Walkers, gardeners and others who carry a knife daily want a single-blade folding pocket knife for string, fruit, card and light whittling. They sharpen it at home and keep it for years. It should look traditional, and its surfaces must be ones that can be refinished by hand.

For carrying in the UK without a special reason, the blade must fold, must not lock, and must have a cutting edge of at most 76.2 mm. The knife lives in a pocket with sweat and damp, meets fruit juice, and is wiped dry and oiled now and then. When it is being shut, the blade must pause so that fingers can move clear. It mates with no other product.

The maker is a small cutlery workshop, building 300 a year. Tools made only for this knife may cost €1,000 in all, and each knife gets one hour of hand fitting and finishing.

| Need | Target or limit |
|---|---|
| Size, shut | at most 105 × 35 × 15 mm |
| Mass | at most 90 g |
| Cutting edge | 50 to 76.2 mm |
| Cutting load | 100 N at the middle of the edge |
| Squeeze when shut | 100 N on the middle of the blade's back; the edge touches nothing |
| Force at the point to start the blade, shut or open | at least 3 N |
| Thumbnail pull to open | at most 20 N |
| Pause | within 10° of a right angle to the open position |
| Point when shut | at least 1 mm inside the handle |
| Side play at the point, new | at most 1 mm either way |
| Life | 40,000 openings |
| Works cost | at most €90 |

**Design reasoning**

### What the hand asks of the joint

I plan a blade reaching 77 mm from its pivot. Holding it against 3 N at the point takes 3 × 77 = 230 Nmm. A thumbnail working 39 mm out may need at most 20 × 39 = 780 Nmm. The joint has to sit between these two figures, after wear as well as when new.

The cut is the larger load. With 100 N at mid-edge, 51 mm from the pivot, the open stop must resist 5,100 Nmm. A squeeze on the shut blade's back, 40 mm out, gives 4,000 Nmm the other way.

### Holding without locking

| Choice | Option | Result |
|---|---|---|
| Hold | Friction at the pivot | Needs about 230 / (2 × 0.15 × 4) = 190 N of clamping, which a little wear releases; no pause |
| | Ball detent in a side plate | Adds a ball, a slit plate and separate stops to pay for |
| | **Spring along the back, on a square tang** | Holds, pauses and stops with two pieces |
| Covers | Nickel silver full length | 8 cm³ of metal instead of wood adds 8 × (8.7 − 0.9) = 62 g: too heavy |
| | Wood full length | The pivot's head would sit in wood that shrinks and swells |
| | **Metal in front, wood behind** | Solid pivot, light handle |
| Flat pieces | Blanking dies | Three different outlines would have to share €1,000 |
| | **Laser cutting** | No tool for this knife alone |

The cost aim also favours the back spring: it fills the handle's back, spaces the sides and provides both stops.

### A square tang under a long spring

The tang has three rests, for shut, half open and open, and each holds the spring's face 4.6 mm from the pivot. The spring therefore returns to the same level each time. The tang's sides fall 5° away from the spring, so shut or open the spring presses on a rounded corner, 3.5 mm to one side of the pivot, and it pulls the blade home. Between rests a corner lifts the spring by 1.35 mm.

The spring's arm runs 60 mm forward from its centre pin, and a rear pin 26 mm behind that holds the tail. The arm is cut with 1.4 mm of inward set. Play of 0.05 mm at each pin is magnified at the tip to 0.05 × (3.3 + 2.3) = 0.28 mm, so a small set could go slack. About 1.1 to 1.2 mm of preload remains. At an estimated 70 N/mm that is about 75 to 85 N, and 85 × 3.5 = 300 Nmm of hold.

A corner passes level with the pivot, where the arm is shorter and stiffer than at its tip, and the load peaks at an estimated 210 N. Where the arm is 4.7 mm deep, 35.5 mm from the load, the stress is 210 × 35.5 / (2.8 × 4.7² / 6) = 720 MPa. An arm of 40 mm giving the same force would be a third shallower and stressed half as much again, about 1,080 MPa. The long arm suits 40,000 openings better.

### Getting a deep blade into a slim handle

The blade is 15.5 mm deep at the heel and nearly 18 mm where the clip starts. Shut parallel to the handle, its edge would run more than 2 mm into the spring at the belly. I therefore let the shut back stand out by 10° and give the blade 170° of travel, which brings it in line when open. This also puts the nail nick well clear of the handle. The price is a pause at 85°, not 90°.

### Stops that spare the edge

Shut, a kick 13 mm from the pivot lands on the spring and keeps the edge more than 3 mm clear of it. The kick carries 0.12 mm of stock to be stoned off if the point should sit deeper.

Open, a step on the tang meets the spring's end. The middle of that face is about 6.3 mm from the pivot, so a full cut puts 5,100 / 6.3 = 810 N on it and on the pivot pin. The 3 mm pin bears on the 2.75 mm tang at 810 / (3 × 2.75) = 98 MPa.

The squeeze loads the centre pin hard too. The kick pushes with 4,000 / 13 = 308 N, and the centre pin takes 308 × 68.5 / 26 = 810 N. Each 0.8 mm liner sees 405 / (2.4 × 0.8) = 210 MPa, which calls for half-hard brass. Ordinary opening gives 210 × 81.5 / 26 = 660 N on the pin, or 170 MPa.

### Materials and making at 300 a year

| Piece | Count | Material | Process, and what it asks |
|---|---|---|---|
| Blade | 1 | Stainless steel 420 | Laser cut, drilled and nicked soft, hardened to about 55 HRC, ground, polished; edge left thick until hard |
| Back spring | 1 | Stainless steel 420 | Laser cut with its set, reamed, tempered to about 46 HRC, ground, polished; smooth curves, no notch in the arm |
| Liner | 2 | Brass C260, half-hard | Laser cut oversize, drilled and reamed; one sheet thickness |
| Bolster | 2 | Nickel silver | Soldered to its liner as a blank, then milled and reamed with it; flat underside |
| Scale | 2 | Rosewood | Routed with the grain lengthwise; flat underside for glue |
| Pivot, centre and rear pins | 1 each | Nickel silver | Cut from wire, pointed, peened into countersinks |
| Scale pin | 2 | Nickel silver | Cut from wire, peened at both ends |

The liners are the running faces for the tang, so there are no washers or bush. The pivot pin shares the bolsters' alloy so that its heads disappear when polished. Each scale pin stops at its liner: a wire across the slot there would stand only 1.1 mm from the shut edge, and a hard squeeze could drive the edge onto it.

Everything is bought as sheet, bar, wire, wood, solder and glue.

### Riveting it up

1. Solder each bolster blank to its liner before any wood is near, then mill the two together.
2. Glue on the scale, hard against the bolster. Peen its scale pin and dress the inner face flat.
3. Stand the centre and rear pins in the lower side, drop the unbent spring over them, and lay in the blade.
4. Add the upper side. Press the tang back against the spring in a vice and drive the pointed pivot pin through.
5. Peen the rear and centre pins, then the pivot over a shim that saves the running play.
6. Grind and buff back, covers and pin heads as one. Stone the kick if needed, then oil and hone.

### Check against the brief

| Target | Verdict |
|---|---|
| Size, shut | Met: about 92 × 31.5 × 13.4 mm, including the blade's back, within 105 × 35 × 15 mm |
| Mass | Met: about 82 g from the drawn volumes, under 90 g |
| Folds, no lock; edge 50 to 76.2 mm | Met: held only by the spring; edge 51 mm. The trial in the hand must show that the blunt length behind it is enough, as only 1 mm more can be spared |
| 100 N cut | To be tested; the sums give 98 MPa on the tang and 810 / (2 × 2.4 × 0.8) = 210 MPa on the liners if the centre pin takes all the thrust |
| 100 N squeeze | To be tested; the spring should yield less than 1 mm at the kick, leaving the edge clear |
| 3 N to start | To be tested; estimated 3.4 to 3.9 N |
| 20 N pull | To be tested; estimated 12 N with friction |
| Pause | Met: 85° from open, within 80° to 100° |
| Point inside | Met: 1.2 mm, or 1.8 mm with the kick stoned, against 1 mm |
| Side play | To be tested; 0.05 / 9.1 × 76.5 = 0.4 mm either way, if the riveting keeps the 0.05 mm |
| 40,000 openings | To be tested, for cracks and for hold: (75 − 230 / 3.5) / 70 = 0.13 mm of wear at the tang's corner would bring the start down to 3 N; if it wears more, the spring needs more set |
| Sweat, damp and juice | Not shown; the steel is stainless and the copper alloys only tarnish, but a finished knife must be wetted, wiped and checked for rust and a stiff joint |
| Sharpening and refinishing by hand | Met: a plain edge, 18° each side; solid metal and wood, no plating |
| Cost, tools and bench hour | Not costed; laser cutting, shared stops and plain wire pins serve them, but release needs quotes for pieces and tools, and a timed first batch |

Some weak spots stay open. A thrust along the blade of an estimated 30 to 50 N on the point folds the knife, because it has no lock. Piercing card can take that much, so the blade stays blunt for 26 mm from the pivot, to land on the forefinger before the edge does; with 10 mm less, the edge could get there first. Before release this must be tried in the hand with an unsharpened blade. If the edge lands first, blade and handle must be lengthened, within the 13 mm and 8 g that the limits leave. Until the kick is stoned, the blade rests 0.4° short of fully shut. The spring's arm is as thick as its slot, so it rubs the liners and needs oil. Side play and finish both depend on the bench hand.

design.py (build123d, millimetres) builds the pieces and their assembly, and ends with product, the parts list, where each made piece names the folder of its shop programs. Its other words: bodies: what moves as one, the first standing still; joins: how the copies of a body hold; joints: a tree, each at 0 in the pose drawn; holds_by: the pair that keeps a setting, or hand, or load; lifted: off the floor for this move; stops: copies that meet at the end of a range; followers: pushed along until they touch; order: each copy with the way it comes from, and how far; show: about six seconds of the product at work; set: formed after fitting; flexes: a piece that bends as the hinge; yearly: how many are made in a year; spec: the ratings, loads, sizes and flows of such a product; turn: leaves its place by turning.

FILE: design.py
from collections import namedtuple
from functools import cache
from math import cos, degrees, hypot, radians, sin, tan

from build123d import *


# Handle: x from the front to the butt, y from the edge side to the back, z from the middle of the blade
BUTT_X, BUTT_Y, BUTT_R = 81, 10.9, 10.5
FRONT_W, CORNER_R = 14.3, 0.5
EDGE_SIDE = [(0, 0), (20, 1.2), (45, 2.1), (63, 1.4), (BUTT_X, BUTT_Y - BUTT_R)]
BACK = [(0, FRONT_W), (30, 16.9), (60, 20.5), (BUTT_X, BUTT_Y + BUTT_R)]
SPRING_T, LINER_T, BOLSTER_T, SCALE_T = 2.8, 0.8, 4.2, 4.5
LINER_Z = SPRING_T / 2
COVER_Z = LINER_Z + LINER_T
BOLSTER_L = 31.5
LIP, LIP_ANGLE, LIP_BLEND = 0.9, 41, 1.5  # the bolster's front face, the bevel above it, and its blend into the crown

# Sections of bolster and scale: x, height of the side wall, height of the crown, roundness
SHOULDER = (11, 1.4, BOLSTER_T, 0.2)
FLUTE = [(0, 0.6, 3.4, 0.9), (3, 0.5, 3.3, 0.9), (6, 0.5, 3.3, 0.9), (7.5, 0.6, 3.4, 0.8), (9.3, 1.1, 3.9, 0.5), SHOULDER]
GRIP = [SHOULDER, (BOLSTER_L, 1.4, BOLSTER_T, 0.2), (47, 1.6, 4.3, 0.4), (63, 1.9, 4.4, 0.6), (BUTT_X, 2.3, SCALE_T, 0.6)]
EDGE_BEVEL, OVERHANG = 1.6, 0.2

# Pins: place, wire, the hole that it swells to fill in bolster or scale, and the head that is peened into a countersink
Pin = namedtuple("Pin", "at d hole head")
FIT = 0.05  # of the drawn wire in every metal piece
PIVOT = Pin((4.5, 6.3), 3, 3 + FIT, 4.2)  # bears 810 N under a cut of 100 N; polished into the bolsters
CENTRE = Pin((60, 17.4), 2.4, 2.5, 3.2)
REAR = Pin((86, 16.4), 2.4, 2.5, 3.2)
SCALE_PIN = Pin((40.5, 10.6), 1.6, 1.7, 2.2)
HEAD_ANGLE = 60
FLARE = tan(radians(HEAD_ANGLE / 2))

# Slip joint
TRAVEL = 170  # the closed spine already stands 10 degrees out, so this brings it in line; half stop midway
TILT = TRAVEL - 180  # the closed blade's spine against the handle
SLOPE = 3.5  # the spring's inner face where tang and kick bear on it
CLOSED = 90 + SLOPE - TILT  # which way the spring lies from the closed blade's pivot
HALF_STOP = CLOSED + TRAVEL / 2  # which way the tang's end looks
TANG, TANG_R = 4.6, 0.8  # from the pivot to the spring, closed, half open and open; the tang's corners
LEVER = (TANG - TANG_R) * tan(radians(TRAVEL / 4))  # the square tang's sides fall 5 degrees away from the spring, so a corner pulls the blade to each stop
LIFT = hypot(TANG - TANG_R, LEVER) + TANG_R - TANG  # of the spring's end by the tang's corners
SET = 1.4  # the arm is cut curved in by this much; less the pins' play, 1.2 of preload or 85 N on the tang
SET_ANGLE = degrees(SET / CENTRE.at[0])
BITE = 0.1  # of the spring's end into the tang
SPRUNG = degrees((SET - BITE) / CENTRE.at[0])
END_ANGLE = 5  # the tang's step and the spring's end are cut to match, so that the end drops past the step
PAD, NOSE_R = 20, 0.3  # the ground length of the inner face, and its front corner
INSIDE = [(40, 13.4), (60, 14.3), (76, 14.6), (84, 12.5)]  # the slim arm, the swelling at the centre pin, the tail
TAIL_END, TAIL_W = -12, 2  # the spring round the butt: end angle and width

# Blade: origin at the pivot, x toward the point, y toward the cutting edge
BLADE_T = SPRING_T - 0.05  # running play between the liners
SPINE = -7.9
STEP, ROOT_R = PIVOT.at[0] + 0.03, 0.5  # the open stop, which meets the spring's end; its root lies clear of the spring
CLIP, PEAK_R = [(47.5, SPINE), (51.5, -4.5), (57, -0.7), (63, 2.4), (76.5, 9.3)], 2
HEEL, BELLY = (25.8, 7.57), (54, 10.6)  # the cutting edge; the blunt length behind it lands on the forefinger first if the knife folds in use
KICK, KICK_L, HOLLOW, CHOIL_R = 12.5, 1, 0.5, 1  # the closed stop, the hollow behind it and the notch at the heel
KICK_STOCK = 0.12  # for fitting: with it the shut point rests 1.2 inside the liners, stoned off 1.8
LAND, FLAT_ANGLE = 0.3, 4  # the flat grind follows the edge, and leaves it this thick for honing
EDGE_ANGLE = 18  # each side
SPINE_T, SPINE_ANGLE = 2.1, 30  # a narrow bevel runs along each side of the spine
SWEDGE_L, SWEDGE_W = 10.4, 2.2
NICK_X, NICK_Y, NICK_L, NICK_W, NICK_DEPTH, NICK_R = 39.3, -7.2, 15.5, 2.5, 0.8, 0.5


def polar(r, angle):
    return Vector(r * cos(radians(angle)), r * sin(radians(angle)))


def long_edge(points):
    """A long edge of the handle, tangent to the butt."""
    first = Vector(points[1]) - Vector(points[0])
    return Edge.make_spline([Vector(p) for p in points], [first.normalized(), Vector(1, 0)], scale=False)


def y_at(points, x):
    return long_edge(points).closest_points(Edge.make_line((x, -50), (x, 50)))[0].Y


@cache
def outline():
    with BuildSketch() as plan:
        with BuildLine():
            add([long_edge(EDGE_SIDE), long_edge(BACK)])
            ThreePointArc(EDGE_SIDE[-1], (BUTT_X + BUTT_R, BUTT_Y), BACK[-1])
            Line(BACK[0], EDGE_SIDE[0])
        make_face()
        fillet(plan.vertices().group_by(Axis.X)[0], CORNER_R)
    return plan.sketch


def section(x, wall, crown, roundness, half=False):
    """Across a bolster or scale: upright walls, softened bevels and a crown."""
    y0, y1 = y_at(EDGE_SIDE, x) - OVERHANG, y_at(BACK, x) + OVERHANG
    mid = (y0 + y1) / 2
    with BuildSketch(Plane.YZ.offset(x)) as cut:
        with BuildLine():
            for y, way in [(y0, 1)] if half else [(y0, 1), (y1, -1)]:
                Bezier((y, wall), (y + way * EDGE_BEVEL, crown - roundness), (y + way * (EDGE_BEVEL + 3 * roundness), crown), (mid, crown))
            Polyline((y0, wall), (y0, -1), *([(mid, -1), (mid, crown)] if half else [(y1, -1), (y1, wall)]))
        make_face()
    return cut.sketch.face()


@cache
def cover():
    """Bolster and scale as they are dressed together, flat side on z = 0."""
    with BuildPart() as body:
        loft([section(*row) for row in FLUTE])
        loft([section(*row) for row in GRIP])
        revolve(section(*GRIP[-1], half=True), Axis((BUTT_X, BUTT_Y, 0), (0, 0, 1)), 180)
        extrude(outline(), SCALE_T + 1, dir=(0, 0, 1), mode=Mode.INTERSECT)
        bevel = Plane((0, 0, LIP)).rotated((0, -LIP_ANGLE, 0))
        split(bisect_by=bevel, keep=Keep.BOTTOM)
        fillet(body.faces().filter_by(bevel).edges().sort_by(SortBy.LENGTH)[-1], LIP_BLEND)
    return body.part


def sink_tip(pin):
    """The tip of a pin's countersink, set a little downhill so that it is evenly deep all round on the dome."""
    top, normal = max(cover().find_intersection_points(Axis((*pin.at, 0), (0, 0, 1))), key=lambda hit: hit[0].Z)
    return top + Vector(normal.X, normal.Y) * (FLARE * pin.head / 2 / normal.Z) - Vector(0, 0, pin.head / 2 / FLARE)


def rivet(pin):
    """A pin's hole and countersink, from the cover's flat side to above its face."""
    with BuildPart() as body:
        with BuildSketch(), Locations(pin.at):
            Circle(pin.hole / 2)
        extrude(amount=SCALE_T + 1)
        add(Solid.make_cone(0, SCALE_T * FLARE, SCALE_T, Plane(sink_tip(pin))))
    return body.part


def inner_head(pin):
    """A scale pin's second head, sunk in the liner's inner face."""
    return Pos(pin.at) * Solid.make_cone(pin.head / 2, pin.d / 2, (pin.head - pin.d) / 2)


def handed(part, side):
    return part if side > 0 else mirror(part, Plane.XY)


def make_bolster(side):
    with BuildPart() as bolster:
        add(cover())
        split(bisect_by=Plane.YZ.offset(BOLSTER_L), keep=Keep.BOTTOM)
        add(rivet(PIVOT), mode=Mode.SUBTRACT)
    return handed(bolster.part, side)


def make_scale(side):
    with BuildPart() as wood:
        add(cover())
        split(bisect_by=Plane.YZ.offset(BOLSTER_L), keep=Keep.TOP)
        add([rivet(pin) for pin in (CENTRE, REAR, SCALE_PIN)], mode=Mode.SUBTRACT)
    return handed(wood.part, side)


def make_liner(side):
    with BuildPart() as liner:
        extrude(outline(), LINER_T, dir=(0, 0, 1))
        for pin in (PIVOT, CENTRE, REAR, SCALE_PIN):
            with Locations(pin.at):
                Hole((pin.d + FIT) / 2)
        add(inner_head(SCALE_PIN), mode=Mode.SUBTRACT)
    return handed(liner.part, side)


def peened(pin):
    """A pin's end, from a liner's inner face: swollen into its holes, headed, and dressed flush with the cover."""
    with BuildPart() as end:
        with BuildSketch(), Locations(pin.at):
            Circle((pin.d + FIT) / 2)
        extrude(amount=LINER_T)
        add(Pos(0, 0, LINER_T) * (rivet(pin) & cover()))
    return Pos(-Vector(pin.at)) * end.part


def make_pin(pin):
    with BuildPart() as through:
        add(Pos(0, 0, LINER_Z) * peened(pin))
        mirror(about=Plane.XY)
        Cylinder(pin.d / 2, SPRING_T)
    return through.part


def make_scale_pin():
    with BuildPart() as pin:
        add([peened(SCALE_PIN), Pos(-Vector(SCALE_PIN.at)) * inner_head(SCALE_PIN)])
    return pin.part


def free(point):
    """Where a point of the fitted spring lies as it is cut, with both holes on their pins and no tang to bend it."""
    point, pin = Vector(point), Vector(CENTRE.at)
    return pin + (point - pin).rotate(Axis.Z, SET_ANGLE * (1 - point.X / REAR.at[0]))


def inner_face(x):
    """A point of the spring's ground inner face, which tang and kick bear on."""
    return Vector(x, PIVOT.at[1] + TANG / cos(radians(SLOPE)) + (x - PIVOT.at[0]) * tan(radians(SLOPE)))


NOSE, PAD_END = (free(inner_face(x)) for x in ((FRONT_W - inner_face(0).Y) * tan(radians(END_ANGLE)), PAD))


def spring_profile():
    rim = [free(p) for p in (BACK[-1], *(Vector(BUTT_X, BUTT_Y) + polar(BUTT_R, turn) for turn in (45, TAIL_END)))]
    with BuildSketch() as plan:
        with BuildLine():
            Spline([free(long_edge(BACK) @ (k / 12)) for k in range(13)])
            ThreePointArc(rim)
            face = Line(NOSE, PAD_END)
            inside = Spline(PAD_END, *map(free, INSIDE), rim[-1] - Vector(TAIL_W, 0), tangents=[face % 1, polar(1, -45)])
            Line(inside @ 1, rim[-1])
            Line(NOSE, free(BACK[0]))
        make_face()
        fillet(plan.vertices().sort_by_distance(NOSE)[0], NOSE_R)
    return plan.sketch


def make_back_spring():
    with BuildPart() as spring:
        extrude(spring_profile(), SPRING_T / 2, both=True)
        with Locations(CENTRE.at, REAR.at):
            Hole((CENTRE.d + FIT) / 2)
    return spring.part


def on_tang(out, side):
    """A point on the tang's edge side (1) or back (-1), so far from the pivot toward its end."""
    return polar(out, HALF_STOP) + polar(side * (LEVER + TANG_R), HALF_STOP - 90)


CORNERS = [on_tang(TANG, side) for side in (1, -1)]
ROOT = Axis(CORNERS[1], polar(1, HALF_STOP)).intersect(Axis((STEP, SPINE), polar(1, 90 + END_ANGLE)))
KICK_FACE = [polar(TANG + KICK_STOCK, CLOSED) + polar(along, CLOSED - 90) for along in (KICK, KICK + KICK_L)]


def cutting_edge():
    with BuildLine() as edge:
        straight = Line(HEEL, BELLY)
        TangentArc(BELLY, CLIP[-1], tangent=straight % 1)
    return edge.wire()


def blade_profile():
    choil = Vector(HEEL) - Vector(1.8 * CHOIL_R, 0)
    with BuildSketch() as plan:
        with BuildLine():
            Polyline(on_tang(0, 1), *CORNERS, ROOT, (STEP, SPINE), CLIP[0])
            Spline(CLIP)
            add(cutting_edge())
            RadiusArc(HEEL, choil, CHOIL_R)
            Polyline(*KICK_FACE, choil)
            SagittaArc(KICK_FACE[0], on_tang(0, 1), HOLLOW)
        make_face()
        for points, r in ((CORNERS, TANG_R), ([ROOT], ROOT_R), ([CLIP[0]], PEAK_R)):
            fillet([plan.vertices().sort_by_distance(p)[0] for p in points], r)
    return plan.sketch


# The grind starts at the plunge, square to the edge; the swedge thins the spine from the ricasso into it
ALONG = (Vector(BELLY) - Vector(HEEL)).normalized()
PLUNGE = Plane(HEEL, x_dir=Vector(0, 0, 1).cross(ALONG), z_dir=ALONG)
NOTCH = Axis((0, SPINE, SPINE_T / 2), (1, 0, 0)).intersect(PLUNGE)
SWEDGE = Plane(NOTCH, z_dir=Vector(SWEDGE_L, 0, (SPINE_T - BLADE_T) / 2).cross(Vector(SWEDGE_L, SWEDGE_W, 0)))


def flat_z(x, y):
    """Half the blade's thickness on the flat grind, behind the straight part of the edge."""
    return LAND / 2 - PLUNGE.to_local_coords(Vector(x, y)).X * tan(radians(FLAT_ANGLE))


NICK_FLOOR, NICK_LIP = flat_z(NICK_X, NICK_Y) - NICK_DEPTH, flat_z(NICK_X + NICK_L / 2, NICK_Y + NICK_W)
NICK_SWEEP = NICK_L**2 / (8 * NICK_DEPTH) + NICK_DEPTH / 2


def make_blade():
    far = BELLY[1] - SPINE + 2
    with BuildPart() as swedge:
        with BuildSketch(SWEDGE):
            Circle(2 * SWEDGE_L)
        extrude(amount=BLADE_T)
        split(bisect_by=PLUNGE, keep=Keep.BOTTOM)
    with BuildPart() as spine_bevel:
        with BuildSketch(Plane.YZ), Locations((SPINE, SPINE_T / 2)):
            Polygon(polar(-1, SPINE_ANGLE), polar(2, SPINE_ANGLE), (-1, 1), align=None)
        extrude(amount=CLIP[1][0])
        split(bisect_by=PLUNGE, keep=Keep.TOP)
    with BuildPart() as blade:
        extrude(blade_profile(), BLADE_T / 2, dir=(0, 0, 1))
        for z, angle, width in ((LAND / 2, FLAT_ANGLE, far), (0, EDGE_ANGLE, 2)):  # flat grind, honed bevel
            with BuildSketch(PLUNGE), Locations((0, z)):
                Polygon(polar(0.4, -angle), (0.4, BLADE_T), polar(-width, -angle), align=None)
            sweep(path=cutting_edge(), mode=Mode.SUBTRACT)
        add([swedge.part, spine_bevel.part], mode=Mode.SUBTRACT)
        mirror(about=Plane.XY)
        with BuildSketch(Plane.YZ.offset(NICK_X)) as nick:  # nail nick
            Polygon((NICK_Y, NICK_FLOOR), (NICK_Y + NICK_W, NICK_LIP), (NICK_Y + NICK_W, BLADE_T), (NICK_Y, BLADE_T), align=None)
            fillet(nick.vertices().sort_by(Axis.Y)[0], NICK_R)
        revolve(axis=Axis((NICK_X, 0, NICK_FLOOR + NICK_SWEEP), (0, 1, 0)), mode=Mode.SUBTRACT)
        Hole((PIVOT.d + FIT) / 2)
    return blade.part


POSE = Pos(0, 0, COVER_Z + SCALE_T) * Rot(0, 0, 90)

if __name__ == "__main__":
    scale_pin = make_scale_pin()
    assembly = Compound(children=[
        POSE * Pos(0, 0, -LINER_Z) * make_liner(-1),  # Lower liner-1
        POSE * Pos(0, 0, -COVER_Z) * make_bolster(-1),  # Lower bolster-1
        POSE * Pos(0, 0, -COVER_Z) * make_scale(-1),  # Lower scale-1
        POSE * Pos(0, 0, LINER_Z) * make_liner(1),  # Upper liner-1
        POSE * Pos(0, 0, COVER_Z) * make_bolster(1),  # Upper bolster-1
        POSE * Pos(0, 0, COVER_Z) * make_scale(1),  # Upper scale-1
        POSE * Pos(CENTRE.at) * Rot(0, 0, -SPRUNG) * Pos(-Vector(CENTRE.at)) * make_back_spring(),  # Back spring-1
        POSE * Pos(PIVOT.at) * Rot(0, 0, TILT) * make_blade(),  # Blade-1
        POSE * Pos(PIVOT.at) * make_pin(PIVOT),  # Pivot pin-1
        POSE * Pos(CENTRE.at) * make_pin(CENTRE),  # Centre pin-1
        POSE * Pos(REAR.at) * make_pin(REAR),  # Rear pin-1
        POSE * Pos(*SCALE_PIN.at, -LINER_Z) * Rot(180, 0, 0) * scale_pin,  # Scale pin-1
        POSE * Pos(*SCALE_PIN.at, LINER_Z) * scale_pin,  # Scale pin-2
    ])

UP, DOWN = [0, 0, 1], [0, 0, -1]
SIDES = [("Lower", "Scale pin-1", DOWN), ("Upper", "Scale pin-2", UP)]
SLIP_JOINT = ["Back spring-1", "Blade-1"]
STEEL = {"material": "stainless steel 420", "finish": "polished stainless steel"}
WHITE_METAL = {"material": "nickel silver", "finish": "polished nickel silver"}
BRASS = {"material": "brass C260", "finish": "brass"}  # half-hard sheet: the centre pin bears on it with 170 MPa
WOOD = {"material": "rosewood", "finish": "rosewood"}
product = {
    "name": "Barlow pocket knife",
    "yearly": 300,
    "pieces": {
        "Blade": {"folder": "blade", **STEEL},
        "Back spring": {"folder": "back_spring", **STEEL},
        **{f"{side} {name}": {"folder": f"{side.lower()}_{name}", **stuff}
           for side, _, _ in SIDES for name, stuff in (("liner", BRASS), ("bolster", WHITE_METAL), ("scale", WOOD))},
        **{f"{name} pin": {"folder": f"{name.lower()}_pin", **WHITE_METAL, "set": True} for name in ("Pivot", "Centre", "Rear", "Scale")},
    },
    "bodies": {"handle": ["Lower liner-1"], "blade": ["Blade-1"], "spring": ["Back spring-1"]},
    "joins": [join for side, pin, _ in SIDES for join in (
        [f"{side} bolster-1", f"{side} liner-1", "solder"],  # soft soldered as an oversize blank, then milled and reamed with the liner
        [f"{side} scale-1", f"{side} liner-1", "glue"],
        [pin, f"{side} scale-1", "stake"],
        [pin, f"{side} liner-1", "stake"],
        ["Pivot pin-1", f"{side} bolster-1", "stake"],
        ["Centre pin-1", f"{side} scale-1", "stake"],
        ["Rear pin-1", f"{side} scale-1", "stake"])],
    "joints": [
        {"name": "open", "type": "hinge", "on": "handle", "moves": "blade", "at": (POSE * Pos(PIVOT.at)).position, "axis": DOWN,
         "range": [0, TRAVEL], "holds_by": SLIP_JOINT, "lifted": True},
        {"name": "flex", "type": "hinge", "on": "handle", "moves": "spring", "at": (POSE * Pos(CENTRE.at)).position, "axis": DOWN,
         "range": [-round(SPRUNG, 1), round(degrees((BITE + LIFT + 0.1) / CENTRE.at[0]), 1)], "flexes": "Back spring-1"},
    ],
    "followers": [{"joint": "flex", "between": SLIP_JOINT, "toward": -1}],
    "stops": [{"joint": "open", "at": at, "between": SLIP_JOINT} for at in (0, TRAVEL)],  # the kick, and the step
    "order": [
        *[{"group": f"{side} side", "steps": [
            {"put": [f"{side} liner-1"]},
            *[{"put": [copy], "from": out, "travel": 10} for copy in (f"{side} bolster-1", f"{side} scale-1", pin)]]}
          for side, pin, out in SIDES],
        {"put": ["@Lower side"]},
        {"put": ["Centre pin-1", "Rear pin-1"], "from": UP, "travel": 15},  # as pointed wire; peened only once the pivot is in
        {"put": ["Back spring-1"], "from": UP, "travel": 15,  # unbent, it drops freely over both pins; then its end is pressed back
         "turn": {"at": (POSE * Pos(CENTRE.at)).position, "axis": UP, "angle": SPRUNG}},
        {"put": ["Blade-1"], "from": UP, "travel": 15},
        {"put": ["@Upper side"], "from": UP, "travel": 15},
        {"put": ["Pivot pin-1"], "from": UP, "travel": 15},  # a vice presses the tang back, and the pin's point draws it into line; peened over a shim
    ],  # last, the riveted knife is hafted: back, covers and pin heads are ground and buffed as one, by hand
    "show": [{"move": {"open": to}, "seconds": seconds} for to, seconds in
             ((TRAVEL / 2, 1.3), (TRAVEL / 2, 0.4), (TRAVEL, 1.3), (TRAVEL, 1), (0, 2))],
    "spec": {"size": [90, None, 13], "grams": 82,
             "loads": [{"on": "Blade-1", "newtons": 100, "way": [-1, 0, 0]}]},  # a hand squeezes it shut; the cut of 100 N acts when open
}
